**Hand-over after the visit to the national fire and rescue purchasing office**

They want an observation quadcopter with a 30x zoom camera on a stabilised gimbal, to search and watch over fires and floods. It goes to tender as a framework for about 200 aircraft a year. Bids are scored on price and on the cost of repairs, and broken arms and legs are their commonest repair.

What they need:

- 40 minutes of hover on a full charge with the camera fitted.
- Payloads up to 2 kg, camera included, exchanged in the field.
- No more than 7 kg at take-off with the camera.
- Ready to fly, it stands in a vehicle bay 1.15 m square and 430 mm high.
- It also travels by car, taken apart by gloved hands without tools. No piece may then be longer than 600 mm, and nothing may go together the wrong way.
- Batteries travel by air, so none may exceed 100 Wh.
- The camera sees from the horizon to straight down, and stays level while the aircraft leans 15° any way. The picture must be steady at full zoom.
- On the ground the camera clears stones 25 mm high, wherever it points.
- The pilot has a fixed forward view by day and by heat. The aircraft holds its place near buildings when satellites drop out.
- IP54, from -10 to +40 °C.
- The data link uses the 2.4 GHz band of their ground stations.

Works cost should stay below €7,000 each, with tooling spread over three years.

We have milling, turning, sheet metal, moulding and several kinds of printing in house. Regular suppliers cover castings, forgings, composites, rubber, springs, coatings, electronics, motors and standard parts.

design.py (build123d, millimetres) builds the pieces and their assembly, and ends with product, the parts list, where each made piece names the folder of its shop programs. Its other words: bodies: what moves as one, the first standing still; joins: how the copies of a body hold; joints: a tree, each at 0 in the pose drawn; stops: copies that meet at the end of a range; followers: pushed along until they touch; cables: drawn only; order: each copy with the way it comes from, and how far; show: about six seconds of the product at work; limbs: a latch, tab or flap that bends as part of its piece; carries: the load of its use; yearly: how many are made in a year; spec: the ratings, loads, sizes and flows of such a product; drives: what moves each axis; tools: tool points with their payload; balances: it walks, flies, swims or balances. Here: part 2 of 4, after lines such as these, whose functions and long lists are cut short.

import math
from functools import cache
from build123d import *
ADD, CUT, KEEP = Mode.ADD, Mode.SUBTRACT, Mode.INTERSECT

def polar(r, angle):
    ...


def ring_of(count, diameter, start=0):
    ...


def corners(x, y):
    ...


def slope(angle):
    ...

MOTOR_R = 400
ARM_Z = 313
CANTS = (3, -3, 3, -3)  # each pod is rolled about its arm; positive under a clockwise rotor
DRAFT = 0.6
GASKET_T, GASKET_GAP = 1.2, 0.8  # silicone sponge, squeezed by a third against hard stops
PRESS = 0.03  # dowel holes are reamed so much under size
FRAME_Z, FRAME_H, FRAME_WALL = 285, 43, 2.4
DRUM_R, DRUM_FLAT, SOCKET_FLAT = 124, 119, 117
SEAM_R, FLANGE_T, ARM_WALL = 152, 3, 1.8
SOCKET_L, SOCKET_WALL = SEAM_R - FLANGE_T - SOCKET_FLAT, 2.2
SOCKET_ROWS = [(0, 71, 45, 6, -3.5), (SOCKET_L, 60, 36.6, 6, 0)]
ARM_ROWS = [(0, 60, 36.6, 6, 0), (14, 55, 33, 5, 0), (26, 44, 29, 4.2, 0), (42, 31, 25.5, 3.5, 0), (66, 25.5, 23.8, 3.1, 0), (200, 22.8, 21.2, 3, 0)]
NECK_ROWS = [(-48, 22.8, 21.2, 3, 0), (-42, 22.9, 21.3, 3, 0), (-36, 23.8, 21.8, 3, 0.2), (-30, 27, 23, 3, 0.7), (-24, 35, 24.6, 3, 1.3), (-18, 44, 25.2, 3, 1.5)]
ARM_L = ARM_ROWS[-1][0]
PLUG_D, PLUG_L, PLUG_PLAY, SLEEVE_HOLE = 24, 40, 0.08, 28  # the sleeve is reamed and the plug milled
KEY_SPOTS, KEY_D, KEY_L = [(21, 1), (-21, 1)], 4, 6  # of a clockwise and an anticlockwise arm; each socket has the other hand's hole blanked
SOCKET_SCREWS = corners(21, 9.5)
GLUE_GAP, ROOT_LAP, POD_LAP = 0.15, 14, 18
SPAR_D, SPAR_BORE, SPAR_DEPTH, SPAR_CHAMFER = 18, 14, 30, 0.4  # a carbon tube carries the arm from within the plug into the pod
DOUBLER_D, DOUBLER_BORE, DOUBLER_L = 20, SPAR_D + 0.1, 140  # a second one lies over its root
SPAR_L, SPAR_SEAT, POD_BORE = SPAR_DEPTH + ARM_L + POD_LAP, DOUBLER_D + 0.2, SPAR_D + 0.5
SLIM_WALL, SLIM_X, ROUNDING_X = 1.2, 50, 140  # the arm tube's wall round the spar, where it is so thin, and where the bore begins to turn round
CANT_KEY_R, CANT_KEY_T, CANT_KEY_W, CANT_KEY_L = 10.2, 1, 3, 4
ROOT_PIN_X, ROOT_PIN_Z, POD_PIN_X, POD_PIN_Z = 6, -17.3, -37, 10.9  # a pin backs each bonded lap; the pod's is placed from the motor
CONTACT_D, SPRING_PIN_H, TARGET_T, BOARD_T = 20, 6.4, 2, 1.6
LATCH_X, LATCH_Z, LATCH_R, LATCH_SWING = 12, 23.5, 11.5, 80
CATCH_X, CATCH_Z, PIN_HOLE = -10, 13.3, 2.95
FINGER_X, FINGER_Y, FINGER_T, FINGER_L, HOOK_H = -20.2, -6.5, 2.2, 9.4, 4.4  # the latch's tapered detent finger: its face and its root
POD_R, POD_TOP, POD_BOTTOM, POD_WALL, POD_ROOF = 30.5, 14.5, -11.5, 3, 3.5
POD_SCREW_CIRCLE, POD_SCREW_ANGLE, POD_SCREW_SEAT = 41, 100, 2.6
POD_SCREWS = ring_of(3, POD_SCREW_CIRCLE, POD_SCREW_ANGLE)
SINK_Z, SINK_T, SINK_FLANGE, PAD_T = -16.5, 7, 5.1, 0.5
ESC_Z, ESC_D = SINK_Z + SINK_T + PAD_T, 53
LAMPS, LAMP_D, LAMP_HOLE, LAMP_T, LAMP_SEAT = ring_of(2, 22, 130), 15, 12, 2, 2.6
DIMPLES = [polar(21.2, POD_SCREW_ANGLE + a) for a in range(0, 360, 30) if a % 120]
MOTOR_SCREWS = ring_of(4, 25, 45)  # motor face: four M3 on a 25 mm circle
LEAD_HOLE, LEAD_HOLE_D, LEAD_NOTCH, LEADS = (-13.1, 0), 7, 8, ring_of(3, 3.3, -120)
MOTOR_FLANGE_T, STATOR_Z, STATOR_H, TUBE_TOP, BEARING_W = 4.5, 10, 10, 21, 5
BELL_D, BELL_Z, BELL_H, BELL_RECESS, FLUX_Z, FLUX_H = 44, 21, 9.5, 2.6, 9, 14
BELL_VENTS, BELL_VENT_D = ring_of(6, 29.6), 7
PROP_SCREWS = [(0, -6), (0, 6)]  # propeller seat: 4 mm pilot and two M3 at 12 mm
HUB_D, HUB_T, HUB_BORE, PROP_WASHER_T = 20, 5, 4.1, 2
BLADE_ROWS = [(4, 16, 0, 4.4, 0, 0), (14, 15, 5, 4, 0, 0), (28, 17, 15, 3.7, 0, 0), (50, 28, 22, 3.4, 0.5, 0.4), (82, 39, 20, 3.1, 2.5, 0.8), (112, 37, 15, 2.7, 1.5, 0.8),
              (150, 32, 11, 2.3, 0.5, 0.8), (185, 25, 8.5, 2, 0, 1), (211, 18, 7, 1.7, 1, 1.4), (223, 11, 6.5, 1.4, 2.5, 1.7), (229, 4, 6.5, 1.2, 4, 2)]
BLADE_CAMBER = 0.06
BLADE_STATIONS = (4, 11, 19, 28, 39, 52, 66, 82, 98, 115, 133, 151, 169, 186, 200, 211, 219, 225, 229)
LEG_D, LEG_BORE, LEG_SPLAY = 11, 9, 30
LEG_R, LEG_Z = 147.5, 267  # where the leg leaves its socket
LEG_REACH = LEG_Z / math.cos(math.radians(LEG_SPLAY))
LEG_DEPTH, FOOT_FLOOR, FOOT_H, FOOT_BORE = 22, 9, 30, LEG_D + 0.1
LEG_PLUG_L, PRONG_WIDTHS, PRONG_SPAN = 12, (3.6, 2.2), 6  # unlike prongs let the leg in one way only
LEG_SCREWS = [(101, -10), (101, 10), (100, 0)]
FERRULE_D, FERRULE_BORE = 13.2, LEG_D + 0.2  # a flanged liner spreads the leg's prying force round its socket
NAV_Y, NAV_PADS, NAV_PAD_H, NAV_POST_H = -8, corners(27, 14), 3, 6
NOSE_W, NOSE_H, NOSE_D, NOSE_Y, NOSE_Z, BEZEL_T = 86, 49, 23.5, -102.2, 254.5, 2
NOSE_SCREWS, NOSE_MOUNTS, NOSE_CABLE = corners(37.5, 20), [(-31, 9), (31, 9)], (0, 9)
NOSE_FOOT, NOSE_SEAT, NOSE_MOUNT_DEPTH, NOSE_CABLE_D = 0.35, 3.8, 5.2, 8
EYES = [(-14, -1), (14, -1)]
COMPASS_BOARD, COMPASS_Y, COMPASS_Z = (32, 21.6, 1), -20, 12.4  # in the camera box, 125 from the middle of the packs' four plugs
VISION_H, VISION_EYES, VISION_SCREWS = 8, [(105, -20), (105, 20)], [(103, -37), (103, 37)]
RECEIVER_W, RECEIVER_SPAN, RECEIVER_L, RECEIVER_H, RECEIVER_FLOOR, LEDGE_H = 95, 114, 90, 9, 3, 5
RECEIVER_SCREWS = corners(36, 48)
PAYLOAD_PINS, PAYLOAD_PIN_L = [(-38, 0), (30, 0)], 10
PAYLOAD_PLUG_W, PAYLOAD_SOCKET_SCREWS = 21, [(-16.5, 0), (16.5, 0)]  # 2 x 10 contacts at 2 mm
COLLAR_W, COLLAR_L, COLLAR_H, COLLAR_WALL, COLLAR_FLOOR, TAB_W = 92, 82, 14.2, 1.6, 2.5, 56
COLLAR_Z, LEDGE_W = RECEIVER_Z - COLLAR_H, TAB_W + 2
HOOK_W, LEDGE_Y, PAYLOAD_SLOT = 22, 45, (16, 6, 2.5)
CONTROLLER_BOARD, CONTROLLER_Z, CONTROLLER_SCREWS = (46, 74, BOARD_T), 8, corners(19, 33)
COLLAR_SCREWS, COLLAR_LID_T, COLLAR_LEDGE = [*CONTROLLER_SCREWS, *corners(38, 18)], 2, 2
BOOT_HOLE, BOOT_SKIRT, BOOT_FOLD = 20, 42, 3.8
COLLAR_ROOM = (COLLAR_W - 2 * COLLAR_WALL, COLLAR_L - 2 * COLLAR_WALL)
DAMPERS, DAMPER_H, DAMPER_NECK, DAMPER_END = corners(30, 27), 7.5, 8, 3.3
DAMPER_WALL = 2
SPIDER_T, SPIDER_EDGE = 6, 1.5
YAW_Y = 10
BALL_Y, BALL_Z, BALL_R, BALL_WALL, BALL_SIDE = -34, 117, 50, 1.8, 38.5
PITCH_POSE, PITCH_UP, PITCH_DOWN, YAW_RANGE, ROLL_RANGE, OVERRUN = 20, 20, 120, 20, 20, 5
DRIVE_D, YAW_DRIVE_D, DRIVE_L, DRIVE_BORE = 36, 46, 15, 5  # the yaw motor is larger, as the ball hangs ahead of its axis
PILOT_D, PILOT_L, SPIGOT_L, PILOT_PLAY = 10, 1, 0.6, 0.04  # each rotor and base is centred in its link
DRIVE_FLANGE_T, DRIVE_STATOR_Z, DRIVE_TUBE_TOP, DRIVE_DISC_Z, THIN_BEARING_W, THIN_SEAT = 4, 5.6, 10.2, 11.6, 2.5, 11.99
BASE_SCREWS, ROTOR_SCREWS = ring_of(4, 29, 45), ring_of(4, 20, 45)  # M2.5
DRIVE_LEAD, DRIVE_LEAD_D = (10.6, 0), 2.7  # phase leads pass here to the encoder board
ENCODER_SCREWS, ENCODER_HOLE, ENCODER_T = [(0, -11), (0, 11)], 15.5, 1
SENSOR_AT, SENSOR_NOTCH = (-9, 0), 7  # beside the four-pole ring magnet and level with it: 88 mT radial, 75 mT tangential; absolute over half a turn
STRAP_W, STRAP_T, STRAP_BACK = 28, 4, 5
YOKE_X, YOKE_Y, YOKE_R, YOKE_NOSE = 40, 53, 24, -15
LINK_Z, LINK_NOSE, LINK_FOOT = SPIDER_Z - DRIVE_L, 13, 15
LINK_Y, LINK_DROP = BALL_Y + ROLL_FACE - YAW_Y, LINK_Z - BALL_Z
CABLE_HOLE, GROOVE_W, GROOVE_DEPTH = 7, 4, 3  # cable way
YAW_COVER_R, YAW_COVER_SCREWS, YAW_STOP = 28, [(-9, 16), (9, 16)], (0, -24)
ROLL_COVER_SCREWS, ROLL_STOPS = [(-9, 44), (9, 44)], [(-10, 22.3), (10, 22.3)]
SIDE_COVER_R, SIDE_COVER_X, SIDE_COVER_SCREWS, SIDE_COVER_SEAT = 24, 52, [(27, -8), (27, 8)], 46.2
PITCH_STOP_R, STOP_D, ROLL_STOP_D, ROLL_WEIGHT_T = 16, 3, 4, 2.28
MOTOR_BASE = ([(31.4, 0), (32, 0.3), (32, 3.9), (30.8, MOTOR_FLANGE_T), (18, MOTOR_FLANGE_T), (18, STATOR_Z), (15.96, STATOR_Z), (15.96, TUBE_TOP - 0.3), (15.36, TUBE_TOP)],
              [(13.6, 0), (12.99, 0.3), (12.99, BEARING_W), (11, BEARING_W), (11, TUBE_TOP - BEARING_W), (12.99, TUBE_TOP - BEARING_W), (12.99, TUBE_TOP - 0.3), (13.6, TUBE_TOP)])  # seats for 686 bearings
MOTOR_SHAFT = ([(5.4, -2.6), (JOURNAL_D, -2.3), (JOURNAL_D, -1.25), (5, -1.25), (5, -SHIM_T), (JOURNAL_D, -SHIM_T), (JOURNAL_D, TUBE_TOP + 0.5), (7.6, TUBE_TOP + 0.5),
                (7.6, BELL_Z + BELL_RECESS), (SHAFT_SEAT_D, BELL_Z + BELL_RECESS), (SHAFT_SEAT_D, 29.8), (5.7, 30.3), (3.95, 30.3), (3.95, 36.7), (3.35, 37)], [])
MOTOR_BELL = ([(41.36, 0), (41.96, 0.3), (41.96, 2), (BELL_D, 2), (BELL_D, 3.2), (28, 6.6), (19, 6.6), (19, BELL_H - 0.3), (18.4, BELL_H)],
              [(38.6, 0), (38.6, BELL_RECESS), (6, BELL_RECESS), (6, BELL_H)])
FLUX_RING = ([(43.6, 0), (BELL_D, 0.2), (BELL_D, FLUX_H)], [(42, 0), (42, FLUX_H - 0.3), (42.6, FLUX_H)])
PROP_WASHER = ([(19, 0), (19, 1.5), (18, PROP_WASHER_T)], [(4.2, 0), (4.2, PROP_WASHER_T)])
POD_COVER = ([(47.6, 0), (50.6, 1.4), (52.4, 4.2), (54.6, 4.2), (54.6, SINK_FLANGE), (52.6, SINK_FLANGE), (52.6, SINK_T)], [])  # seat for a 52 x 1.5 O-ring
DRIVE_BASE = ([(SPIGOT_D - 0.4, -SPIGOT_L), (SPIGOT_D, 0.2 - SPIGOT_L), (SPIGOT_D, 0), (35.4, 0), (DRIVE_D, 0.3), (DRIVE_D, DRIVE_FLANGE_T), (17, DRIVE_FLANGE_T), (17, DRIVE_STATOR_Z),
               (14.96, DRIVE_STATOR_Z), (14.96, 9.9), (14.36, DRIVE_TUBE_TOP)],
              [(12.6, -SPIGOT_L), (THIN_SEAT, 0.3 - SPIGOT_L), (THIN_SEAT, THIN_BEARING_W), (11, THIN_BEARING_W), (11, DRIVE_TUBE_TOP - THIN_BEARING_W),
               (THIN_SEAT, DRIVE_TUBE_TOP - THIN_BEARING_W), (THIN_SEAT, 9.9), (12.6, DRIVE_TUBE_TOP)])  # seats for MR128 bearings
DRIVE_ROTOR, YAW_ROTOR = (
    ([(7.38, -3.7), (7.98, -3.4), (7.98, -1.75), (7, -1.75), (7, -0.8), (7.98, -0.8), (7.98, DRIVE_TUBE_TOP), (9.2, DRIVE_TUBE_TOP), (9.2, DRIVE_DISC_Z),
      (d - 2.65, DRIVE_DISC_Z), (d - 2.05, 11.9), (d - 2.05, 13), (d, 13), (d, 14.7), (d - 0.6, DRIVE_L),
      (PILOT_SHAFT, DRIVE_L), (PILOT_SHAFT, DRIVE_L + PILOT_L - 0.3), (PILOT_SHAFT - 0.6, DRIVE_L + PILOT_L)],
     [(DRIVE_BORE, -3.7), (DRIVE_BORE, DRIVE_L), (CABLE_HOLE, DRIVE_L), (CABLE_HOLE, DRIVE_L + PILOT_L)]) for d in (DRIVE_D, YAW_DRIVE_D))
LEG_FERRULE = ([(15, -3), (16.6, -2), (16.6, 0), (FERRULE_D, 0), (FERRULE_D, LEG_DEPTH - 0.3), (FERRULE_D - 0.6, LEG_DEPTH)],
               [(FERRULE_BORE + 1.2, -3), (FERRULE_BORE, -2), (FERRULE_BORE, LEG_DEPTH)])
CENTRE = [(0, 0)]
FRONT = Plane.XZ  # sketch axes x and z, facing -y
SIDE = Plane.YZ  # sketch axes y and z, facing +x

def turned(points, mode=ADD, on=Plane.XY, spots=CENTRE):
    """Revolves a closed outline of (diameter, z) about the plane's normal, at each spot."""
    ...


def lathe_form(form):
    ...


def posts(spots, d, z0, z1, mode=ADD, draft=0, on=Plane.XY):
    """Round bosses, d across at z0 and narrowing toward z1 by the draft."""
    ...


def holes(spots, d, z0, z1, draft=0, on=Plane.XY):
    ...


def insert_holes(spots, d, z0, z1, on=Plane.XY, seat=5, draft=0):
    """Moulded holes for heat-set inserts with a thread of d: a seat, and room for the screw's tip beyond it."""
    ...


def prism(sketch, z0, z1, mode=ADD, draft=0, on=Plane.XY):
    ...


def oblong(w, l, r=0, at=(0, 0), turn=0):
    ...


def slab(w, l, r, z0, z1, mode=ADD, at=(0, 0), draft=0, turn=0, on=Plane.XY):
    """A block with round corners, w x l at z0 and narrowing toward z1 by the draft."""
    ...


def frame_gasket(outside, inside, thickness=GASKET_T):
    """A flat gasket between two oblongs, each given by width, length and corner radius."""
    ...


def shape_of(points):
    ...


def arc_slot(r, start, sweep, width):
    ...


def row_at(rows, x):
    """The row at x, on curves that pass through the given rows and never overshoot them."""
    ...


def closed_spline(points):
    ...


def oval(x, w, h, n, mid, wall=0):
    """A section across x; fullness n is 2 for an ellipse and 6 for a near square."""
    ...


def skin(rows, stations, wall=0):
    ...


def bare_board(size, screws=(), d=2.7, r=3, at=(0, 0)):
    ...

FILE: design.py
def make_navigation_pad():
    with BuildPart() as pad:
        slab(10, 10, 1.5, 0, NAV_PAD_H)
    return pad.part


def make_camera_box():
    with BuildPart() as box:
        slab(NOSE_W, NOSE_H, 7, 0, NOSE_D)
        for k in range(-5, 6):
            slab(3, 2, 0.5, 4, NOSE_D - 2, at=(6 * k, 0.4 - NOSE_H / 2))
        slab(NOSE_W - 3.2, NOSE_H - 3.2, 5.4, 1.6, NOSE_D, CUT)
        # corner posts, mounting bosses and a seat for each camera
        posts(NOSE_SCREWS, 7.4, 1, NOSE_D)
        holes(NOSE_SCREWS, 1.7, NOSE_D - 7, NOSE_D)
        posts(NOSE_MOUNTS, 9, -NOSE_FOOT + 0.05, NOSE_SEAT)
        holes(NOSE_MOUNTS, 2.9, -NOSE_FOOT, NOSE_SEAT)
        for x, y in EYES:
            for side in (-1, 1):
                slab(12, 4, 0, 1, 14, at=(x, y + side * 10.4))
            slab(21.4, 21.4, 0, 9, 14, CUT, at=(x, y))
        # grooved rails for the compass board
        for side in (-1, 1):
            slab(3.2, 5.8, 0, 1, NOSE_D - 1, at=(side * (COMPASS_BOARD[0] / 2 + 0.2), COMPASS_Y - 0.3))
        slab(COMPASS_BOARD[0] + 0.4, COMPASS_BOARD[2] + 0.3, 0, 1.6, NOSE_D, CUT, at=(0, COMPASS_Y + (COMPASS_BOARD[2] + 0.3) / 2))
        holes([NOSE_CABLE], 12, 0, 1.6)
        holes([(x, 3 - NOSE_H / 2) for x in (-26, 26)], 2.5, 0, 1.6)  # drains
    return box.part


def make_camera_bezel():
    with BuildPart() as bezel:
        slab(NOSE_W, NOSE_H, 7, 0, BEZEL_T)
        fillet(bezel.edges().group_by(Axis.Z)[-1], 1.2)
        for (x, y), d in zip(EYES, (14.4, 11.4)):
            eye = Plane((x, y, 0))
            turned([(0, 1), (27, 1), (27, 2.8), (25, 3.8), (0, 3.8)], on=eye)
            turned([(0, 0), (d, 0), (d, 1.6), (18, 2.4), (20, 2.4), (21, 3.8), (0, 3.8)], CUT, eye)
        holes(NOSE_SCREWS, 2.4, 0, BEZEL_T)
    return bezel.part


def fixed_camera(lens_d, pupil_d):
    with BuildPart() as camera:
        slab(21, 21, 1, 9 - NOSE_D, 0)
        turned([(0, 0), (lens_d, 0), (lens_d, 2.6), (lens_d - 1.6, 2.6), (pupil_d, 1.2), (pupil_d / 2, 1.7), (0, 1.9)])
    return camera.part


def make_daylight_camera():
    return fixed_camera(14, 6)


def make_thermal_camera():
    return fixed_camera(11, 9)


def vision_plan(less):
    with BuildSketch() as plan:
        with Locations((22, 0)):
            Circle(96 - less)
        with Locations((116 + less, 0)):
            Rectangle(50, 100 - 2 * less, mode=KEEP)
        fillet(plan.vertices().filter_by(lambda v: abs(v.Y) > 1), 7.5 - less)
    return plan.sketch


def make_vision_pod():
    with BuildPart() as pod:
        prism(vision_plan(0), -VISION_H, 0)
        fillet(pod.edges().group_by(Axis.Z)[0], 3)
        prism(vision_plan(5), -VISION_H, -5, CUT)
        # pockets for two downward cameras
        for eye in VISION_EYES:
            slab(9.4, 9.4, 0, -3.5, 0, CUT, at=eye)
        slab(18, 24, 3, -3.5, 0, CUT, at=(104, 0))
        holes(VISION_EYES, 7.4, -5, 0)
        posts(VISION_SCREWS, 6.5, -4, 0.3 - VISION_H)
        holes(VISION_SCREWS, 2.3, -6.6, 0)
    return pod.part


def make_vision_camera():
    with BuildPart() as camera:
        slab(9, 9, 0.5, -3.5, -GASKET_GAP)
        turned([(0, -3.5), (7, -3.5), (7, -6.5), (5, -6.5), (3, -5.8), (0, -6)])
    return camera.part


def make_vision_gasket():
    return frame_gasket((9.2, 9.2, 0.5), (5, 5, 2.4))


def receiver_plan():
    with BuildSketch() as plan:
        x, wing, y = RECEIVER_W / 2, RECEIVER_SPAN / 2, RECEIVER_L / 2
        Polygon((-wing, -y), (wing, -y), (wing, 10 - y), (x, 24 - y), (x, y), (-x, y), (-x, 24 - y), (-wing, 10 - y), align=None)
        fillet(plan.vertices(), 3.5)
        Rectangle(2 * RECEIVER_SCREWS[0][0], 2 * RECEIVER_SCREWS[0][1])
        with Locations(RECEIVER_SCREWS):
            RectangleRounded(10, 13, 3.5)
        fillet(plan.vertices().filter_by(lambda v: 30 < abs(v.X) < 42 and (abs(abs(v.Y) - RECEIVER_L / 2) < 0.01 or abs(abs(v.Y) - RECEIVER_SCREWS[0][1]) < 0.01)), 2.5)
    return plan.sketch


RECEIVER_POCKET = (RECEIVER_W - 4, RECEIVER_L - 5, 5)
RECEIVER_WINDOWS = [(36, 31, 5, at) for at in corners(23, 23)]
PAYLOAD_OPENING = (PAYLOAD_PLUG_W + 4.4, 9.4, 2)
HOOK_SLOTS = [(HOOK_W + 5, 4.6, 2, (0, side * (LEDGE_Y - 2.3))) for side in (-1, 1)]


def make_payload_receiver():
    with BuildPart() as receiver:
        prism(receiver_plan(), 0, RECEIVER_H)
        prism(oblong(*RECEIVER_POCKET), RECEIVER_FLOOR, RECEIVER_H, CUT)
        slab(LEDGE_W, 120, 0, LEDGE_H, RECEIVER_H, CUT)  # ledges for the collar's catches
        for window in (*RECEIVER_WINDOWS, PAYLOAD_OPENING):
            prism(oblong(*window), 0, RECEIVER_FLOOR, CUT)
        for slot in HOOK_SLOTS:
            prism(oblong(*slot), 0, LEDGE_H, CUT)
        holes(RECEIVER_SCREWS, 3.4, 0, RECEIVER_H)
        holes(RECEIVER_SCREWS, 6.2, 0, 1)
        holes(PAYLOAD_PINS, 3 - PRESS, 0, RECEIVER_FLOOR)
        holes(PAYLOAD_SOCKET_SCREWS, 2, 0, RECEIVER_FLOOR)
    return receiver.part


def make_payload_socket():
    with BuildPart() as socket:
        slab(PAYLOAD_PLUG_W + 4, 9, 2, 0.2, RECEIVER_FLOOR)
        slab(PAYLOAD_PLUG_W + 18, 9, 2, RECEIVER_FLOOR, RECEIVER_FLOOR + 1.5)
        slab(PAYLOAD_PLUG_W + 6, 13, 2, RECEIVER_FLOOR, RECEIVER_H - GASKET_GAP)
        slab(PAYLOAD_PLUG_W + 0.2, 5.2, 1, 0, 5.5, CUT)
        holes(PAYLOAD_SOCKET_SCREWS, 2.4, 0, RECEIVER_H)
    return socket.part


def make_payload_gasket():
    return frame_gasket((PAYLOAD_PLUG_W + 6, 13, 2), PAYLOAD_SLOT)


# ================================================================ arm socket
def socket_skin(wall=0):
    return skin(SOCKET_ROWS, (-1, SOCKET_L - wall), wall)


SOCKET_BACK = Plane(Rot(0, DRAFT, 0) * SIDE.location)  # lies on the drum's drafted flat


def socket_moulding():
    inner, tip = SOCKET_L - 1, SOCKET_L - PLUG_L
    with BuildPart() as socket:
        add(socket_skin())
        add(socket_skin(SOCKET_WALL), mode=CUT)
        # screw bosses on ribs, cups for the key pin and the sleeve for the plug
        posts(SOCKET_SCREWS, 8, inner, -1, draft=DRAFT, on=SIDE)
        for y, z in SOCKET_SCREWS:
            slab(17, 1.8, 0, inner, 3, at=(y * 0.96, z * 0.96), draft=DRAFT, turn=math.degrees(math.atan2(z, y)), on=SIDE)
        split(bisect_by=SOCKET_BACK)
        posts(CENTRE, PLUG_D + 4.5, inner, tip, draft=DRAFT, on=SIDE)
        posts(CENTRE, PLUG_D + 6, inner, SOCKET_L - 4, draft=10, on=SIDE)
        slab(5.6, 5, 0, inner, SOCKET_L - 11, at=(0, 15.1), draft=1, on=SIDE)  # seat of the catch pin
        posts(KEY_SPOTS, KEY_D + 3.2, inner, SOCKET_L - KEY_L - 2, draft=1, on=SIDE)
        holes(KEY_SPOTS, KEY_D + 0.2, SOCKET_L, SOCKET_L - KEY_L - 0.5, on=SIDE)
        holes(CENTRE, PLUG_D - 0.4, SOCKET_L, tip, draft=DRAFT, on=SIDE)
        # seat of the 23.5 x 1.5 O-ring, with a lead-in
        turned([(0, SOCKET_L), (PLUG_D + 3.2, SOCKET_L), (PLUG_D + 2.4, SOCKET_L - 0.4), (PLUG_D + 2.4, SOCKET_L - 2.1), (0, SOCKET_L - 2.1)], CUT, SIDE)
        insert_holes(SOCKET_SCREWS, 3, -0.3, SOCKET_L - SOCKET_WALL, SIDE, seat=6.5, draft=0.52)
    return socket.part


CATCH_SPOT = (SOCKET_L + FLANGE_T + CATCH_X, 0)


def make_arm_socket():
    with BuildPart() as socket:
        add(socket_moulding())
        holes(CENTRE, PLUG_D, SOCKET_L - PLUG_L, SOCKET_L, on=SIDE)
        holes([CATCH_SPOT], PIN_HOLE, CATCH_Z, 22)
    return socket.part


def make_socket_board():
    return bare_board((52, 27, BOARD_T), SOCKET_SCREWS[::2], 3.2)


POWER_COLUMNS, SIGNAL_COLUMNS = (-6.2, 6.2), (-3.3, -1.1, 1.1, 3.3)  # three pins for each pole and two for each signal
SPRING_PINS = [*((x, y) for x in POWER_COLUMNS for y in (-3, 0, 3)), *((x, y) for x in SIGNAL_COLUMNS for y in (-1.5, 1.5))]
PIN_BLOCK = (16, 9, 2)


def make_spring_pins():
    with BuildPart() as block:
        slab(*PIN_BLOCK, 0, 4)
        posts(SPRING_PINS, 1.5, 4, SPRING_PIN_H)
    return block.part


# ================================================================ arm
PLUG_TIP = -FLANGE_T - PLUG_L
CONTACT_SEAT = PLUG_TIP + TARGET_T + BOARD_T


def plug_moulding():
    _, w, h, n, _ = row_at(ARM_ROWS, ROOT_LAP)
    with BuildPart() as plug:
        add(Solid.make_loft([oval(x, *ARM_ROWS[0][1:], less) for x, less in ((-FLANGE_T, 0.5), (0, 0.4))]))
        # spigot for the tube, plug, and a seat for the key pin of either hand
        add(skin(ARM_ROWS, (0, ROOT_LAP / 3, 2 * ROOT_LAP / 3, ROOT_LAP), ARM_WALL + GLUE_GAP))
        add(Solid.make_loft([oval(x, w, h, n, 0, wall) for x, wall in ((0, 3.5), (ROOT_LAP + 1, 3.25))]), mode=CUT)
        turned([(0, -FLANGE_T), (PLUG_D + 1.2, -FLANGE_T), (PLUG_D + 0.3, PLUG_TIP + 1.2), (PLUG_D - 1.2, PLUG_TIP), (0, PLUG_TIP)], on=SIDE)
        holes(CENTRE, PLUG_D - 4.4, 0, PLUG_TIP, draft=DRAFT, on=SIDE)
        holes(CENTRE, CONTACT_D + 0.2, CONTACT_SEAT, PLUG_TIP, draft=-DRAFT, on=SIDE)
        posts(KEY_SPOTS, KEY_D + 4, 0, KEY_L - FLANGE_T + 1.6, draft=1, on=SIDE)
        holes(KEY_SPOTS, KEY_D - 0.05, -FLANGE_T, KEY_L - FLANGE_T, on=SIDE)
    return plug.part


def make_root_plug():
    with BuildPart() as plug:
        add(plug_moulding())
        turned([(PLUG_D - PLUG_PLAY, PLUG_TIP), (PLUG_D + 2, PLUG_TIP), (PLUG_D + 2, -FLANGE_T), (PLUG_D - PLUG_PLAY, -FLANGE_T)], CUT, SIDE)
        holes([(ROOT_PIN_X, 0)], PIN_HOLE, -20, 20)
        # the spar's reamed seat, with a lead-in and a shoulder that keeps the carbon off the contact board
        holes(CENTRE, SPAR_SEAT, 0, -SPAR_DEPTH, on=SIDE)
        holes(CENTRE, SPAR_SEAT + 2 * SPAR_CHAMFER, 0, -SPAR_CHAMFER, draft=45, on=SIDE)
    return plug.part


def make_contact_target():
    with BuildPart() as target:
        slab(*PIN_BLOCK, 0, TARGET_T)
    return target.part


def make_contact_board():
    with BuildPart() as board:
        posts(CENTRE, CONTACT_D, 0, BOARD_T)
    return board.part


ARM_STATIONS = [ARM_L * k / 30 for k in range(31)]


def arm_skin():
    with BuildPart() as body:
        add(skin(ARM_ROWS, ARM_STATIONS))
        # its key sets the pod's cant; the tube is turned over for an anticlockwise arm, so the key lies on the key pin's side
        slab(CANT_KEY_T, CANT_KEY_W, 0, ARM_L, ARM_L + CANT_KEY_L, at=(CANT_KEY_R - CANT_KEY_T / 2, 0), draft=DRAFT, on=SIDE)
    return body.part


def arm_room():
    """The tube's bore: it follows the skin, whose wall thins beyond the plug's spigot, and ends in a round seat for the spar."""
    def blend(x, start, end):
        t = min(max((x - start) / (end - start), 0), 1)
        return t * t * (3 - 2 * t)

    def bore(x):
        _, w, h, n, mid = row_at(ARM_ROWS, x)
        wall = ARM_WALL + (SLIM_WALL - ARM_WALL) * blend(x, ROOT_LAP, SLIM_X)
        d = SPAR_D + 2 * GLUE_GAP + 2 * (ARM_L - x) * slope(DRAFT)
        t = blend(x, ROUNDING_X, ARM_L - POD_LAP)
        return oval(x, (w - 2 * wall) * (1 - t) + d * t, (h - 2 * wall) * (1 - t) + d * t, n * (1 - t) + 2 * t, mid)

    return Solid.make_loft([bore(x) for x in ARM_STATIONS])


def make_arm_tube():
    with BuildPart() as tube:
        add(arm_skin())
        add(arm_room(), mode=CUT)
        holes([(ROOT_PIN_X, 0)], PIN_HOLE, -20, 20)
    return tube.part


def carbon_tube(d, bore, length):
    """A cut length with broken edges, from the shoulder in the root plug outward."""
    end = d - 2 * SPAR_CHAMFER
    turned([(bore, 0), (end, 0), (d, SPAR_CHAMFER), (d, length - SPAR_CHAMFER), (end, length), (bore, length)], on=SIDE.offset(-SPAR_DEPTH))


def make_arm_spar():
    with BuildPart() as spar:  # the pin's hole is drilled at assembly, through the pod's
        carbon_tube(SPAR_D, SPAR_BORE, SPAR_L)
        holes([(MOTOR_R - SEAM_R + POD_PIN_X, 0)], PIN_HOLE, 0, POD_PIN_Z)
    return spar.part


def make_spar_doubler():
    with BuildPart() as doubler:
        carbon_tube(DOUBLER_D, DOUBLER_BORE, DOUBLER_L)
    return doubler.part


def pod_skin(wall=0):
    r, top = POD_R - wall, POD_TOP - wall * POD_ROOF / POD_WALL
    with BuildPart() as body:
        with BuildSketch(FRONT) as half:
            if wall:
                Polygon((0, POD_BOTTOM), (r, POD_BOTTOM), (r - 0.4, top), (0, top), align=None)
            else:
                Polygon((0, POD_BOTTOM), (r - 0.2, POD_BOTTOM), (r, 0), (r - 0.4, top), (0, top), align=None)
                fillet(half.vertices().group_by(Axis.Y)[0].sort_by(Axis.X)[-1], 2.2)
            fillet(half.vertices().group_by(Axis.Y)[-1].sort_by(Axis.X)[-1], 5.5 - wall)
        revolve(axis=Axis.Z)
    return body.part


KEYWAYS = [Plane(Rot(180 * k + CANTS[k], 0, 0) * SIDE.location) for k in (0, 1)]


def pod_bore():
    mouth = NECK_ROWS[0][0]
    with BuildPart() as bore:  # with a keyway for either cant
        posts(CENTRE, POD_BORE, mouth, -25, draft=DRAFT, on=SIDE)
        for keyway in KEYWAYS:
            slab(2 * CANT_KEY_T + 0.2, CANT_KEY_W + 0.1, 0, mouth, mouth + CANT_KEY_L + 0.5, at=(CANT_KEY_R - CANT_KEY_T, 0), draft=DRAFT, on=keyway)
    return bore.part


def pod_moulding():
    roof, board = POD_TOP - POD_ROOF, ESC_Z + BOARD_T
    with BuildPart() as pod:
        add(pod_skin())
        add(skin(NECK_ROWS, [row[0] for row in NECK_ROWS]))
        add(pod_skin(POD_WALL), mode=CUT)
        add(pod_bore(), mode=CUT)
        # posts for the speed controller, tied to the wall
        posts(POD_SCREWS, 7.2, roof + 1, board, draft=DRAFT)
        for angle in range(POD_SCREW_ANGLE, POD_SCREW_ANGLE + 360, 120):
            slab(5.4, 2, 0, roof + 0.5, board + 2, at=polar(POD_SCREW_CIRCLE / 2 + 5, angle), draft=DRAFT, turn=angle)
        insert_holes(POD_SCREWS, 2.5, board, roof)
        holes(MOTOR_SCREWS, 3.4, roof, POD_TOP)
        # a closed cup for the shaft's end, the grommet's hole and the O-ring's lead-in
        posts(CENTRE, 15.6, roof + 0.5, roof - 1.4, draft=2)
        holes(CENTRE, 12.6, POD_TOP, POD_TOP - 3.3, draft=1)
        holes([LEAD_HOLE], LEAD_HOLE_D, roof, POD_TOP)
        holes(CENTRE, 2 * (POD_R - POD_WALL) + 0.5, POD_BOTTOM, POD_BOTTOM + 0.6, draft=30)
    return pod.part


def make_motor_pod():
    with BuildPart() as pod:
        add(pod_moulding())
        holes([(POD_PIN_X, 0)], PIN_HOLE, 0, POD_TOP)
    return pod.part


def make_lead_grommet():
    neck, top = LEAD_HOLE_D + 0.2, MOTOR_FLANGE_T + 0.5
    with BuildPart() as grommet:  # seals the pod's roof and lines the motor base's notch
        turned([(0, -POD_ROOF - 1), (9, -POD_ROOF - 1), (9, -POD_ROOF), (neck, -POD_ROOF), (neck, 0), (LEAD_NOTCH, 0), (LEAD_NOTCH, top - 0.6), (6.8, top), (0, top)])
        holes(LEADS, 2.4, -POD_ROOF - 1, top)
    return grommet.part


def make_pod_cover():
    with BuildPart() as cover:
        lathe_form(POD_COVER)
        holes(LAMPS, LAMP_HOLE, 0, SINK_T)
        holes(LAMPS, LAMP_D, 0, LAMP_SEAT)
        holes(POD_SCREWS, 2.9, 0, SINK_T)
        holes(POD_SCREWS, 5.2, 0, POD_SCREW_SEAT)
        holes(DIMPLES, 3, 0, 1)
    return cover.part


def make_lamp_window():
    with BuildPart() as window:
        posts(CENTRE, LAMP_D - 0.2, 0, LAMP_T)
    return window.part


def make_controller_pad():
    with BuildPart() as pad:  # insulates the speed controller from its heat sink, and keeps the O-ring on its seat
        posts(CENTRE, 2 * (POD_R - POD_WALL) - 0.4, 0, PAD_T)
        holes(LAMPS, LAMP_HOLE, 0, PAD_T)
        holes(POD_SCREWS, 3, 0, PAD_T)
    return pad.part


def make_speed_controller():
    with BuildPart() as board:
        posts(CENTRE, ESC_D, 0, BOARD_T)
        holes(POD_SCREWS, 2.7, 0, BOARD_T)
    return board.part


LATCH_PEG_R = 8


def make_latch_base():
    with BuildPart() as base:
        posts(CENTRE, 2 * LATCH_R - 0.6, -12, 0)
        slab(LATCH_X, 17, 0, -12, 0, at=(-LATCH_X / 2 + 0.1, 0))
        add(Pos(-LATCH_X, 0, -LATCH_Z) * skin(ARM_ROWS, ARM_STATIONS[:6], -0.1), mode=CUT)
        posts([(LATCH_PEG_R, 0)], 2.4, 0, 1.6)
        holes(CENTRE, 4, -5.5, 0)
        holes([(ROOT_PIN_X - LATCH_X, 0)], 3.1, -12, 0)
    return base.part

def make_latch():
    reach = LATCH_X - CATCH_X - 0.15
    with BuildPart() as latch:
        posts(CENTRE, 2 * LATCH_R, 0, 5.5)
        fillet(latch.edges().group_by(Axis.Z)[-1], 2)
        slab(31, 17, 2.5, 0, 3.8, at=(-15.5, 0))
        slab(14, 17, 2.5, -HOOK_H, 0, at=(-24, 0))
        # the slot's outer wall is a cam that draws the arm 0.9 home against its spring pins, and ends in a dwell
        prism(arc_slot(reach, 180, -40, 3.3), -HOOK_H, 0.4, CUT)
        slab(3.3, 12, 0, -HOOK_H, 0.4, CUT, at=(-reach, 6), on=Plane(Rot(0, 0, -6)))
        # a finger's bead clicks 0.55 in behind the catch pin, at 1.4% of strain; the lever opens at about 8 N
        slab(4.6, 16, 0.3, -HOOK_H, 0.4, CUT, at=(FINGER_X + 1.2, FINGER_Y + 7.6))
        finger = [(-0.3, -0.4), (FINGER_T + 0.3, -0.4), (FINGER_T, 0), (FINGER_T / 2, FINGER_L - 2), (FINGER_T / 2, FINGER_L), (0, FINGER_L), (0, 0)]
        prism(shape_of([(FINGER_X + u, FINGER_Y + v) for u, v in finger]), -HOOK_H, -0.1)
        posts([polar(reach - 1.6, 175.8)], 1.6, -HOOK_H, -0.1)
        # the stop groove and the pivot
        prism(arc_slot(LATCH_PEG_R, 0, 1.4 - LATCH_SWING, 2.8), 0, 2, CUT)
        holes(CENTRE, 4.25, 0, 5.5)
        holes(CENTRE, 8.6, 2.5, 5.5)
    return latch.part


def make_latch_screw():
    with BuildPart() as screw:
        turned([(0, -4), (3, -4), (3, 0), (4, 0), (4, 3), (7.5, 3), (7.5, 4.8), (6.9, 5.1), (0, 5.1)])
        prism(hexagon(2), 3.5, 5.1, CUT)
    return screw.part


# ================================================================ rotor
def make_motor_base():
    with BuildPart() as base:
        lathe_form(MOTOR_BASE)
        holes(MOTOR_SCREWS, 3, 0, MOTOR_FLANGE_T)
        with BuildSketch():
            with Locations((LEAD_HOLE[0] - 4, 0)):
                SlotCenterToCenter(8, LEAD_NOTCH)
        extrude(amount=MOTOR_FLANGE_T, mode=CUT)
    return base.part


def wound_stator(bore, outside, stack, teeth, overhang):
    """A lamination stack with a coil on each tooth."""
    root, tip = bore / 2 + 2.2, outside / 2 - 1
    width = 2 * root * math.sin(math.pi / teeth) - 0.2
    with BuildPart() as stator:
        turned([(bore, 0), (outside, 0), (outside, stack), (bore, stack)])
        for k in range(teeth):
            slab(width, stack + 2 * overhang, min(width / 2 - 0.2, overhang - 0.1), root, tip, at=(0, stack / 2), on=Plane(Rot(0, 0, 360 * k / teeth) * SIDE.location))
    return stator.part


def make_motor_stator():
    return wound_stator(16, 37.6, STATOR_H, 18, 2.5)


def make_motor_magnets():
    with BuildPart() as magnets:
        turned([(38.2, 0), (41.9, 0), (41.9, STATOR_H), (38.2, STATOR_H)])
        for k in range(11):
            slab(40.6, 0.8, 0, 0, STATOR_H, CUT, turn=180 * k / 11)
    return magnets.part


def make_flux_ring():
    with BuildPart() as ring:
        lathe_form(FLUX_RING)
    return ring.part


def make_motor_bell():
    with BuildPart() as bell:
        lathe_form(MOTOR_BELL)
        holes(BELL_VENTS, BELL_VENT_D, 0, BELL_H)
        holes(PROP_SCREWS, 3, 0, BELL_H)
    return bell.part


def make_motor_shaft():
    with BuildPart() as shaft:
        lathe_form(MOTOR_SHAFT)
    return shaft.part


def blade_point(r, along, lift=0):
    """A point of the clockwise blade: along runs from 0 at the leading edge to 1 at the trailing edge, lift is in thicknesses above the camber line."""
    _, chord, angle, thickness, sweep, droop = row_at(BLADE_ROWS, r)
    camber = BLADE_CAMBER * min((r - BLADE_ROWS[0][0]) / 40, 1)
    u, v = (along - 0.5) * chord + sweep, 4 * camber * chord * along * (1 - along) + lift * thickness
    c, s = polar(1, angle)
    return r, u * c + v * s, v * c - u * s - droop


def blade_section(r):
    return [blade_point(r, (1 - c) / 2, s * (1 + 0.25 * c) / 2.06) for c, s in ring_of(24, 2, 270)]


def two_blades(clockwise):
    blade = Solid.make_loft([closed_spline(blade_section(r)) for r in BLADE_STATIONS])
    with BuildPart() as propeller:
        posts(CENTRE, HUB_D, 0, HUB_T / 2, draft=1, on=Plane(Rot(0, 0, 90)))
        posts(CENTRE, HUB_D, 0, -HUB_T / 2, draft=1, on=Plane(Rot(0, 0, 90)))
        add(blade)
        add(blade.rotate(Axis.Z, 180))
        holes(CENTRE, HUB_BORE, -HUB_T, HUB_T)
        holes(PROP_SCREWS, 3.2, -HUB_T, HUB_T)
        if not clockwise:
            mirror(about=Plane.XZ, mode=Mode.REPLACE)
    return propeller.part


def make_propeller_cw():
    return two_blades(True)


def make_propeller_ccw():
    return two_blades(False)


def make_propeller_washer():
    with BuildPart() as washer:
        lathe_form(PROP_WASHER)
        holes(PROP_SCREWS, 3.2, 0, PROP_WASHER_T)
    return washer.part


# ================================================================ leg
LEG_AXIS = Pos(LEG_R, 0, LEG_Z - FRAME_Z) * Rot(0, -LEG_SPLAY, 0)  # from the middle of the frame's underside; z points up the leg


def make_leg_socket():
    axis = Plane(LEG_AXIS)
    with BuildPart() as socket:
        loft([axis * oblong(18.4, 19.4, 4), axis.offset(36) * oblong(23, 36, 3, (-1.5, 0))], ruled=True)
        loft([axis.offset(z) * oblong(3, w, 1, (x, 0)) for z, w, x in ((6, 10, 10.2), (20, 18, 10.5))], ruled=True, mode=CUT)
        # its top bears up against the arm socket, and its tail is screwed under the frame
        with BuildSketch() as tail:
            Polygon((95, -10), (99, -15), (134, -15), (134, 15), (99, 15), (95, 10), align=None)
            fillet(tail.vertices(), 4)
        extrude(amount=-5)
        slab(17, 28, 4, -8, -5, at=(123.5, 0))
        prism(shape_of([(116, -5), (139, -19), (136, -5)]), -3, 3, on=FRONT)
        add(Pos(SOCKET_FLAT, 0, ARM_Z - FRAME_Z - 0.05) * socket_skin(), mode=CUT)
        slab(40, 50, 0, 0, 30, CUT, at=(SOCKET_FLAT - 19.8, 0))
        # the ferrule's bore; two prongs key the leg and catch 0.55 behind its plug, on ramps that let go at about 12 N
        floor, back, barb = LEG_DEPTH + 1, PRONG_SPAN / 2, LEG_DEPTH - LEG_PLUG_L - 0.1
        holes(CENTRE, FERRULE_D + 0.2, 0, floor, on=axis)
        prong = shape_of([(0.9, floor + 0.5), (0.9, barb - 3.7), (back - 0.6, barb - 3.7), (back + 0.75, barb - 1.1), (back + 0.75, barb - 0.5), (back, barb), (back, floor + 0.5)])
        for side, width in zip((0, 180), PRONG_WIDTHS):
            prism(prong, -width / 2, width / 2, on=Plane(LEG_AXIS * Rot(0, 0, side) * SIDE.location))
        holes(LEG_SCREWS, 4, -5, 0)
    return socket.part


def make_leg_ferrule():
    with BuildPart() as ferrule:
        lathe_form(LEG_FERRULE)
    return ferrule.part


def make_leg():
    with BuildPart() as tube:
        posts(CENTRE, LEG_D, FOOT_FLOOR - LEG_REACH, LEG_DEPTH)
        holes(CENTRE, LEG_BORE, FOOT_FLOOR - LEG_REACH, LEG_DEPTH)
    return tube.part


def make_leg_plug():
    with BuildPart() as plug:  # its stepped hole keeps the foot's sole level
        turned([(0, -LEG_PLUG_L), (LEG_BORE - 0.2, -LEG_PLUG_L), (LEG_BORE - 0.2, 0), (LEG_D - 0.2, 0), (LEG_D - 0.2, 0.6), (LEG_D - 1, 1), (0, 1)])
        for width, length, y in ((PRONG_WIDTHS[1], PRONG_SPAN, 0), (PRONG_WIDTHS[0], PRONG_SPAN / 2, PRONG_SPAN / 4)):
            slab(width + 0.4, length + 0.4, 0.3, -LEG_PLUG_L, 1, CUT, at=(0, y))
            slab(width + 1, length + 1.4, 0.6, 1, 0.4, CUT, at=(0, y), draft=40)
    return plug.part


def make_foot():
    ground = Plane(Rot(0, LEG_SPLAY, 0))
    with BuildPart() as foot:
        turned([(0, -6), (17.5, -6), (15, FOOT_H - 1), (13.6, FOOT_H), (0, FOOT_H)])
        split(bisect_by=ground.offset(3))
        slab(34, 19, 8, 1.5, 5, at=(-9, 0), draft=8, on=ground)
        slab(30, 15, 6, 0, 1.5, at=(-9, 0), on=ground)
        prism(shape_of([(-24, 4), (-6, 4), (-15, 20), (-19.5, 20)]), -2.5, 2.5, on=Plane(ground.location * FRONT.location))
        prism(shape_of([(-8, 4), (8, 4), (4, 19), (-4, 19)]), -17.5, -14.5, on=Plane(ground.location * SIDE.location))
        holes(CENTRE, FOOT_BORE, FOOT_FLOOR, FOOT_H)
    return foot.part


# ================================================================ payload collar
def make_payload_collar():
    floor, ledge, reach = COLLAR_FLOOR + 2, COLLAR_H + LEDGE_H + 0.25, RECEIVER_SCREWS[0][1]
    wall, stem, top = COLLAR_L / 2, LEDGE_Y - 0.3, ledge + 3
    with BuildPart() as collar:
        slab(COLLAR_W, COLLAR_L, 2, 0, COLLAR_H)
        # a springy tab at front and rear carries a hook that lies 1.1 over the receiver's ledge; load draws it in, a squeeze of 13 N frees it
        tab = shape_of([(wall - COLLAR_WALL, -1), (reach + 3.2, -1), (reach + 3.2, top), (reach + 1.6, top), (reach + 1.6, 1.2), (reach + 1, 0.6), (wall + 0.6, 0.6),
                        (wall - COLLAR_WALL, 2.8)])
        hook = shape_of([(stem - 2, 10.4), (reach + 2, 10.4), (reach + 2, 13.4), (stem, 13.4), (stem, ledge), (stem + 1.4, ledge), (stem + 1.4, ledge + 0.6), (stem - 0.3, top), (stem - 2, top)])
        for side in (0, 180):
            for profile, width in ((tab, TAB_W), (hook, HOOK_W)):
                prism(profile, -width / 2, width / 2, on=Plane(Rot(0, 0, side) * SIDE.location))
        # slanted cheeks guard each tab, and stop it when it is squeezed
        for sx, sy in corners(1, 1):
            inner, outer = TAB_W / 2 + 0.4, TAB_W / 2 + 9
            cheek = [(sx * x, sy * y) for x, y in ((inner, wall - 0.5), (outer, wall - 0.5), (outer, wall), (inner, reach + 1))]
            prism(shape_of(cheek[::sx * sy]), 0, COLLAR_H - 0.5)
            slab(2.6, reach - wall, 0, 1.8, COLLAR_H - 0.5, at=(sx * (TAB_W / 2 - 0.3), sy * (wall + reach) / 2))
        slab(*COLLAR_ROOM, 1, -1, COLLAR_FLOOR, CUT)
        # room for the gimbal controller, with a ledge for the lid's gasket
        slab(*(side - 2 * COLLAR_LEDGE for side in COLLAR_ROOM), 1, floor, COLLAR_H, CUT)
        slab(*COLLAR_ROOM, 1, COLLAR_H - COLLAR_LID_T - GASKET_GAP, COLLAR_H, CUT)
        posts(COLLAR_SCREWS, 6, floor, CONTROLLER_Z)
        holes(COLLAR_SCREWS, 3, COLLAR_FLOOR + 1, CONTROLLER_Z)
        holes(DAMPERS, DAMPER_NECK, 0, floor)
        holes([(0, YAW_Y)], BOOT_HOLE, 0, floor)
    return collar.part


COLLAR_LID_SEAT = CONTROLLER_Z + BOARD_T + 1.4


def make_collar_lid():
    under, pin_end = COLLAR_H - COLLAR_LID_T, COLLAR_H + RECEIVER_FLOOR - PAYLOAD_PIN_L
    with BuildPart() as lid:
        slab(*(side - 0.4 for side in COLLAR_ROOM), 1, under, COLLAR_H)
        posts(CONTROLLER_SCREWS, 5.4, CONTROLLER_Z + BOARD_T, under, draft=-20)
        posts(COLLAR_SCREWS[4:], 7, CONTROLLER_Z, under)
        holes(COLLAR_SCREWS, 4.3, COLLAR_LID_SEAT, COLLAR_H)
        holes(COLLAR_SCREWS, 2.4, 0, COLLAR_H)
        posts(PAYLOAD_PINS, 6.5, pin_end - 1.6, under)
        holes(PAYLOAD_PINS, 3.3, pin_end - 0.4, COLLAR_H)
        holes(PAYLOAD_PINS, 4.3, COLLAR_H, COLLAR_H - 0.6, draft=45)
        slab(PAYLOAD_PLUG_W + 2.6, 7.6, 1, under, COLLAR_H, CUT)
    return lid.part


def make_collar_gasket():
    w, l = COLLAR_ROOM
    return frame_gasket((w, l, 1), (w - 2 * COLLAR_LEDGE, l - 2 * COLLAR_LEDGE, 1))


def make_plug_gasket():
    return frame_gasket((PAYLOAD_PLUG_W + 8, 13, 2), (PAYLOAD_PLUG_W + 2, 7, 1), 3.5)  # between controller and lid


def make_gimbal_controller():
    return bare_board(CONTROLLER_BOARD, CONTROLLER_SCREWS, 2.2)


def make_payload_plug():
    height = COLLAR_H - CONTROLLER_Z - BOARD_T
    with BuildPart() as plug:
        slab(PAYLOAD_PLUG_W + 2, 7, 1, 0, height)
        slab(PAYLOAD_PLUG_W, 5, 1, height, height + 5)
    return plug.part


def make_damper():
    with BuildPart() as damper:  # Shore 60, 4.8 N/mm in tension: the gimbal bounces at 25 Hz, and the rotors hover at 55
        with BuildSketch(FRONT):
            with BuildLine():
                neck, belly = DAMPER_NECK / 2, 7.2
                end = [(5.4, 0), (neck, 0), (neck, -2), (neck + 1.3, -2), (neck + 1.3, -2.5), (neck - 0.2, -DAMPER_END), (2.6, -DAMPER_END), (2.6, DAMPER_WALL), (neck, DAMPER_WALL)]
                Polyline(end)
                ThreePointArc((neck, DAMPER_WALL), (belly - DAMPER_WALL, DAMPER_H / 2), (neck, DAMPER_H - DAMPER_WALL))
                Polyline([(x, DAMPER_H - z) for x, z in end])
                ThreePointArc((5.4, DAMPER_H), (belly, DAMPER_H / 2), (5.4, 0))
            make_face()
        revolve(axis=Axis.Z)
    return damper.part


def make_gimbal_boot():
    neck, skirt, fold, t = BOOT_HOLE + 0.1, BOOT_SKIRT, BOOT_FOLD, 0.6
    with BuildPart() as boot:  # a limp diaphragm that covers the yaw encoder and the leads' way into the collar
        turned([(skirt, 0), (skirt + 7, 0), (skirt + 7, t), (skirt + 2 * t, t), (skirt + 2 * t, fold), (skirt, fold + t), (neck, fold + t), (neck, DAMPER_H - t), (neck + 3, DAMPER_H - t),
                (neck + 3, DAMPER_H), (neck, DAMPER_H), (neck, DAMPER_H + 2), (neck + 1.6, DAMPER_H + 2), (neck - 0.4, DAMPER_H + 3), (neck - 2, DAMPER_H + 3),
                (neck - 2, fold), (skirt - 1, fold), (skirt, fold - 0.5)])
    return boot.part


DROP_CAP_Z, DROP_CAP_T = -5.4, 0.7


def make_drop_pin():
    head, groove = DAMPER_H + DAMPER_END, DROP_CAP_Z + DROP_CAP_T
    with BuildPart() as pin:  # plugs a damper's upper neck and hangs free in the lower one; its cap catches the gimbal if the damper fails
        turned([(0, DROP_CAP_Z - 0.6), (2.2, DROP_CAP_Z - 0.6), (3, DROP_CAP_Z), (2.4, DROP_CAP_Z), (2.4, groove), (3, groove), (3, DAMPER_H - 1.5), (5.3, DAMPER_H),
                (5.3, head), (10, head), (10, head + 1), (0, head + 1)])
    return pin.part


DAMPER_EYES = [(x, y - YAW_Y) for x, y in DAMPERS]


def damper_plate_plan():
    with BuildSketch() as plan:
        with Locations(Rot(0, 0, 30)):
            Circle(YAW_COVER_R + 1)
        for x, y in DAMPER_EYES:
            with Locations((0.7 * x, 0.7 * y)):
                SlotCenterToCenter(0.6 * math.hypot(x, y), 19, rotation=math.degrees(math.atan2(y, x)))
        fillet(plan.vertices().filter_by(lambda v: abs(math.hypot(v.X, v.Y) - YAW_COVER_R - 1) < 0.01), 6)
    return plan.sketch


SPIDER_POCKET_D, DAMPER_POCKET_D = 38, 13


def motor_seat(z0, z1, on=Plane.XY):
    """Holes for a gimbal motor's base and its encoder board."""
    holes(CENTRE, ENCODER_HOLE, z0, z1, on=on)
    holes([SENSOR_AT], SENSOR_NOTCH, z0, z1, on=on)
    holes(BASE_SCREWS, 2.7, z0, z1, on=on)
    holes(ENCODER_SCREWS, 2, z0, z1, on=on)
    holes([DRIVE_LEAD], DRIVE_LEAD_D, z0, z1, on=on)


def rotor_seat(z0, z1, on=Plane.XY):
    holes(CENTRE, PILOT_D, z0, z1, on=on)
    holes(ROTOR_SCREWS, 2.7, z0, z1, on=on)


def make_damper_plate():
    with BuildPart() as plate:
        prism(damper_plate_plan(), 0, SPIDER_T)
        fillet(plate.edges().group_by(Axis.Z)[0] + plate.edges().group_by(Axis.Z)[-1], SPIDER_EDGE)
        holes(CENTRE, SPIDER_POCKET_D, STRAP_T, SPIDER_T)
        holes(DAMPER_EYES, DAMPER_NECK, 0, SPIDER_T)
        holes(DAMPER_EYES, DAMPER_POCKET_D, 0, SPIDER_T - 2)
        motor_seat(0, STRAP_T)
        holes([YAW_STOP], STOP_D - PRESS, 0, SPIDER_T)
    return plate.part


# ================================================================ gimbal motor
def make_drive_base():
    with BuildPart() as base:
        lathe_form(DRIVE_BASE)
        holes(BASE_SCREWS, 2.5, 0, DRIVE_FLANGE_T)
        holes([DRIVE_LEAD], DRIVE_LEAD_D, 0, DRIVE_FLANGE_T)
    return base.part


def gimbal_rotor(form):
    with BuildPart() as rotor:
        lathe_form(form)
        holes(ROTOR_SCREWS, 2.5, DRIVE_DISC_Z, DRIVE_L)
    return rotor.part


def make_drive_rotor():
    return gimbal_rotor(DRIVE_ROTOR)


def make_yaw_rotor():
    return gimbal_rotor(YAW_ROTOR)


def make_shaft_bush():
    with BuildPart() as bush:
        turned([(DRIVE_BORE - 0.5, -4), (DRIVE_BORE + 0.05, -4), (DRIVE_BORE + 0.05, DRIVE_L), (CABLE_HOLE - 0.2, DRIVE_L), (CABLE_HOLE - 0.2, DRIVE_L + 0.4),
                (DRIVE_BORE + 0.2, DRIVE_L + 0.4), (DRIVE_BORE - 0.5, DRIVE_L)])
    return bush.part


def make_drive_stator(d):
    return wound_stator(15, d - 6, 4, 12, 1.1)


def make_drive_magnets(d):
    with BuildPart() as ring:
        turned([(d - 2, 4.5), (d, 4.5), (d, 13), (d - 2, 13), (d - 2, 10.4), (d - 5.4, 10.4), (d - 5.4, 5), (d - 2, 5)])
    return ring.part


def make_encoder_board():
    with BuildPart() as board:
        with BuildSketch() as plan:
            Circle(11.6)
            RectangleRounded(9, 27.6, 2)
            fillet(plan.vertices().filter_by(lambda v: abs(math.hypot(v.X, v.Y) - 11.6) < 0.01 and abs(v.Y) > 1), 1)
        extrude(amount=ENCODER_T)
        holes(CENTRE, DRIVE_BORE + 1, 0, ENCODER_T)
        holes(ENCODER_SCREWS, 2.2, 0, ENCODER_T)
        holes([DRIVE_LEAD], 3.2, 0, ENCODER_T)  # notch for the phase leads
    return board.part


# ================================================================ gimbal links
def yaw_link_profile():
    back, foot = LINK_Y + STRAP_T, -LINK_DROP - LINK_FOOT
    with BuildSketch() as profile:
        Polygon((-LINK_NOSE, 0), (-LINK_NOSE, -STRAP_BACK), (LINK_Y, -STRAP_BACK), (LINK_Y, foot), (back, foot), (back, 0), align=None)
        fillet(profile.vertices().sort_by_distance((LINK_Y, -STRAP_BACK))[0], 5)
        fillet(profile.vertices().sort_by_distance((back, 0))[0], 9)
    return profile.sketch


ROLL_PLANE = Plane((0, LINK_Y, -LINK_DROP), (1, 0, 0), (0, -1, 0))  # the roll motor's seat, from the yaw rotor's face


def make_yaw_link():
    with BuildPart() as link:
        prism(yaw_link_profile(), -STRAP_W / 2, STRAP_W / 2, on=SIDE)
        # seats of the yaw rotor and the roll motor, and the cable groove between them
        rotor_seat(-STRAP_BACK, 0)
        slab(GROOVE_W, 50, 0, -GROOVE_DEPTH, 0, CUT, at=(0, 25))
        holes(YAW_COVER_SCREWS, 2.5, -STRAP_BACK, 0)
        motor_seat(-STRAP_T, 0, ROLL_PLANE)
        holes(ROLL_COVER_SCREWS, 2.5, -STRAP_T, 0, on=ROLL_PLANE)
        holes(ROLL_STOPS, ROLL_STOP_D - PRESS, -STRAP_T, 0, on=ROLL_PLANE)
    return link.part


def yaw_cover_plan(wall=0):
    back = LINK_Y + STRAP_T + 5.5
    with BuildSketch() as plan:
        Circle(YAW_COVER_R - wall)
        x, y = polar(YAW_COVER_R - wall, 12)
        Polygon((-x, y), (x, y), (x - (back - wall - y) * slope(12), back - wall), (-x + (back - wall - y) * slope(12), back - wall), align=None)
        fillet(plan.vertices().group_by(Axis.Y)[-1], 5 - wall)
    return plan.sketch


NECK_END = -14.5


def make_yaw_cover():
    brim, bottom, shoulder = -3, -STRAP_BACK - 1.4, DRIVE_L - 4
    with BuildPart() as cover:
        prism(yaw_cover_plan(), brim, shoulder)
        fillet(cover.edges().group_by(Axis.Z)[0], 1.6)
        prism(yaw_cover_plan(1), shoulder, DRIVE_L - 0.7)  # labyrinth lip under the damper plate
        slab(STRAP_W + 8, LINK_Y - 3, 3, bottom, brim + 1, at=(0, (LINK_Y + 21) / 2))
        slab(STRAP_W + 4, 18, 3, NECK_END, bottom, at=(0, LINK_Y - 0.5))
        # hollow, with a way down the neck and two stop lugs
        prism(yaw_cover_plan(2.2), brim + 1.4, DRIVE_L, CUT)
        slab(STRAP_W + 0.5, LINK_Y + 13.4, 0, -STRAP_BACK, 0, CUT, at=(0, (LINK_Y - 13.4) / 2))
        slab(STRAP_W + 0.5, 13, 0, NECK_END, 0, CUT, at=(0, LINK_Y + 0.2))
        for side in (-1, 1):
            angle = 270 + side * (YAW_RANGE + OVERRUN + 11)
            slab(3, 6, 0, brim + 1, DRIVE_L - 0.7, at=polar(YAW_DRIVE_D / 2 + 1.9, angle), turn=angle)
        holes(YAW_COVER_SCREWS, 2.9, bottom, 0)
    return cover.part


def make_roll_cover():
    # z runs forward from the roll motor's seat; the ball hides this cover
    top, back = LINK_DROP + NECK_END - 0.3, -STRAP_T - 7.4
    with BuildPart() as cover:
        posts(CENTRE, 45, back, 10.5)
        fillet(cover.edges().group_by(Axis.Z)[0], 2.5)
        prism(oblong(STRAP_W, 4, 1.5, (0, -STRAP_T - 2)), -top, -10, on=FRONT)
        holes(CENTRE, 42, back + 1.4, 10.5)
        slab(STRAP_W + 0.5, 30, 0, -STRAP_T, 10.5, CUT, at=(0, 25))
        slab(6, top, 0, -STRAP_T - 2.8, -STRAP_T, CUT, at=(0, top / 2 + 1))
        holes(ROLL_COVER_SCREWS, 2.9, back, 0)
        holes(ROLL_COVER_SCREWS, 5.2, back, -STRAP_T - 2.4)
    return cover.part


def yoke_outside(more=0):
    x, y = YOKE_X + STRAP_T + more, YOKE_Y + STRAP_BACK + more
    with BuildSketch() as plan:
        Polygon((-x, YOKE_NOSE), (x, YOKE_NOSE), (x, y), (-x, y), align=None)
        fillet(plan.vertices().group_by(Axis.Y)[-1], YOKE_R + STRAP_T + more)
    return plan.sketch


def yoke_inside():
    return oblong(2 * YOKE_X, 2 * YOKE_Y, YOKE_R)


def yoke_plan():
    with BuildSketch() as plan:
        add(yoke_outside())
        add(yoke_inside(), mode=CUT)
    return plan.sketch


def make_yoke():
    outer, back = YOKE_X + STRAP_T, YOKE_Y + STRAP_BACK
    with BuildPart() as yoke:  # lies under the side covers
        prism(yoke_plan(), -STRAP_W / 2, STRAP_W / 2)
        rotor_seat(-back, -YOKE_Y, FRONT)
        slab(40, GROOVE_W, 0, -back, GROOVE_DEPTH - back, CUT, at=(-20, 0), on=FRONT)
        motor_seat(-outer, -YOKE_X, SIDE)
        slab(-YOKE_NOSE, ENCODER_HOLE, 0, -outer, -YOKE_X, CUT, at=(YOKE_NOSE / 2, 0), on=SIDE)  # the pitch motor's shaft slides in here
        holes(CENTRE, 11, YOKE_X, outer, on=SIDE)
        holes(CENTRE, THIN_SEAT, outer - THIN_BEARING_W, outer, on=SIDE)  # seat of an MR128 bearing
        holes([(PITCH_STOP_R, 0)], STOP_D, YOKE_X, outer, on=SIDE)  # the stop screws out, to free the ball
        holes(SIDE_COVER_SCREWS, 2.5, -outer, outer, on=SIDE)
    return yoke.part


def side_cover(end):
    """A cap over the yoke's right end, with a tail that covers the yoke as far as the roll motor."""
    with BuildPart() as tail:
        prism(yoke_outside(3.6), -STRAP_W / 2 - 1.4, STRAP_W / 2 + 1.4)
        fillet(tail.edges().group_by(Axis.Z)[0] + tail.edges().group_by(Axis.Z)[-1], 2.5)
        slab(40, 70, 0, -20, 20, KEEP, at=(DRIVE_D / 2 + 23, 35))
        prism(yoke_inside(), -20, 20, CUT)
    with BuildPart() as cover:
        turned([(0, BALL_SIDE + 0.6), (2 * SIDE_COVER_R + 1, BALL_SIDE + 0.6), (2 * SIDE_COVER_R, 44), (2 * SIDE_COVER_R - 0.6, end - 1), (2 * SIDE_COVER_R - 2.6, end), (0, end)], on=SIDE)
        add(tail.part)
        holes(CENTRE, 2 * SIDE_COVER_R - 4, BALL_SIDE, end - 2, on=SIDE)
        prism(yoke_outside(0.05), -STRAP_W / 2 - 0.2, STRAP_W / 2 + 0.2, CUT)
        holes(SIDE_COVER_SCREWS, 2.9, YOKE_X, end, on=SIDE)
        holes(SIDE_COVER_SCREWS, 5.2, SIDE_COVER_SEAT, end, on=SIDE)
    return cover.part


def make_idler_cover():
    return side_cover(SIDE_COVER_X)


def make_pitch_cover():
    with BuildPart() as vents:
        for k in range(-6, 7):
            slab(50, 1.7, 0, SIDE_COVER_X - 2, SIDE_COVER_X + 3, at=(0, 3.2 * k), on=SIDE)
        posts(CENTRE, 42, SIDE_COVER_X - 2, SIDE_COVER_X + 3, KEEP, on=SIDE)
        for y in (-7, 7):
            slab(1.2, 50, 0, SIDE_COVER_X - 2, SIDE_COVER_X - 0.5, CUT, at=(y, 0), on=SIDE)
    with BuildPart() as cover:
        add(side_cover(SIDE_COVER_X))
        turned([(0, SIDE_COVER_X), (41, SIDE_COVER_X), (32, SIDE_COVER_X + 1.4), (18, SIDE_COVER_X + 2.3), (0, SIDE_COVER_X + 2.3)], on=SIDE)
        add(vents.part, mode=CUT)
        prism(yoke_outside(2.4), -2.5, 2.5, CUT)  # cable channel
    return cover.part


def make_roll_weight():
    with BuildPart() as weight:  # balances the pitch motor about the roll axis
        posts(CENTRE, 2 * SIDE_COVER_R - 4.4, 0, ROLL_WEIGHT_T)
    return weight.part


def make_vent_filter():
    with BuildPart() as disc:
        posts(CENTRE, 43.6, 0, 0.5)
    return disc.part
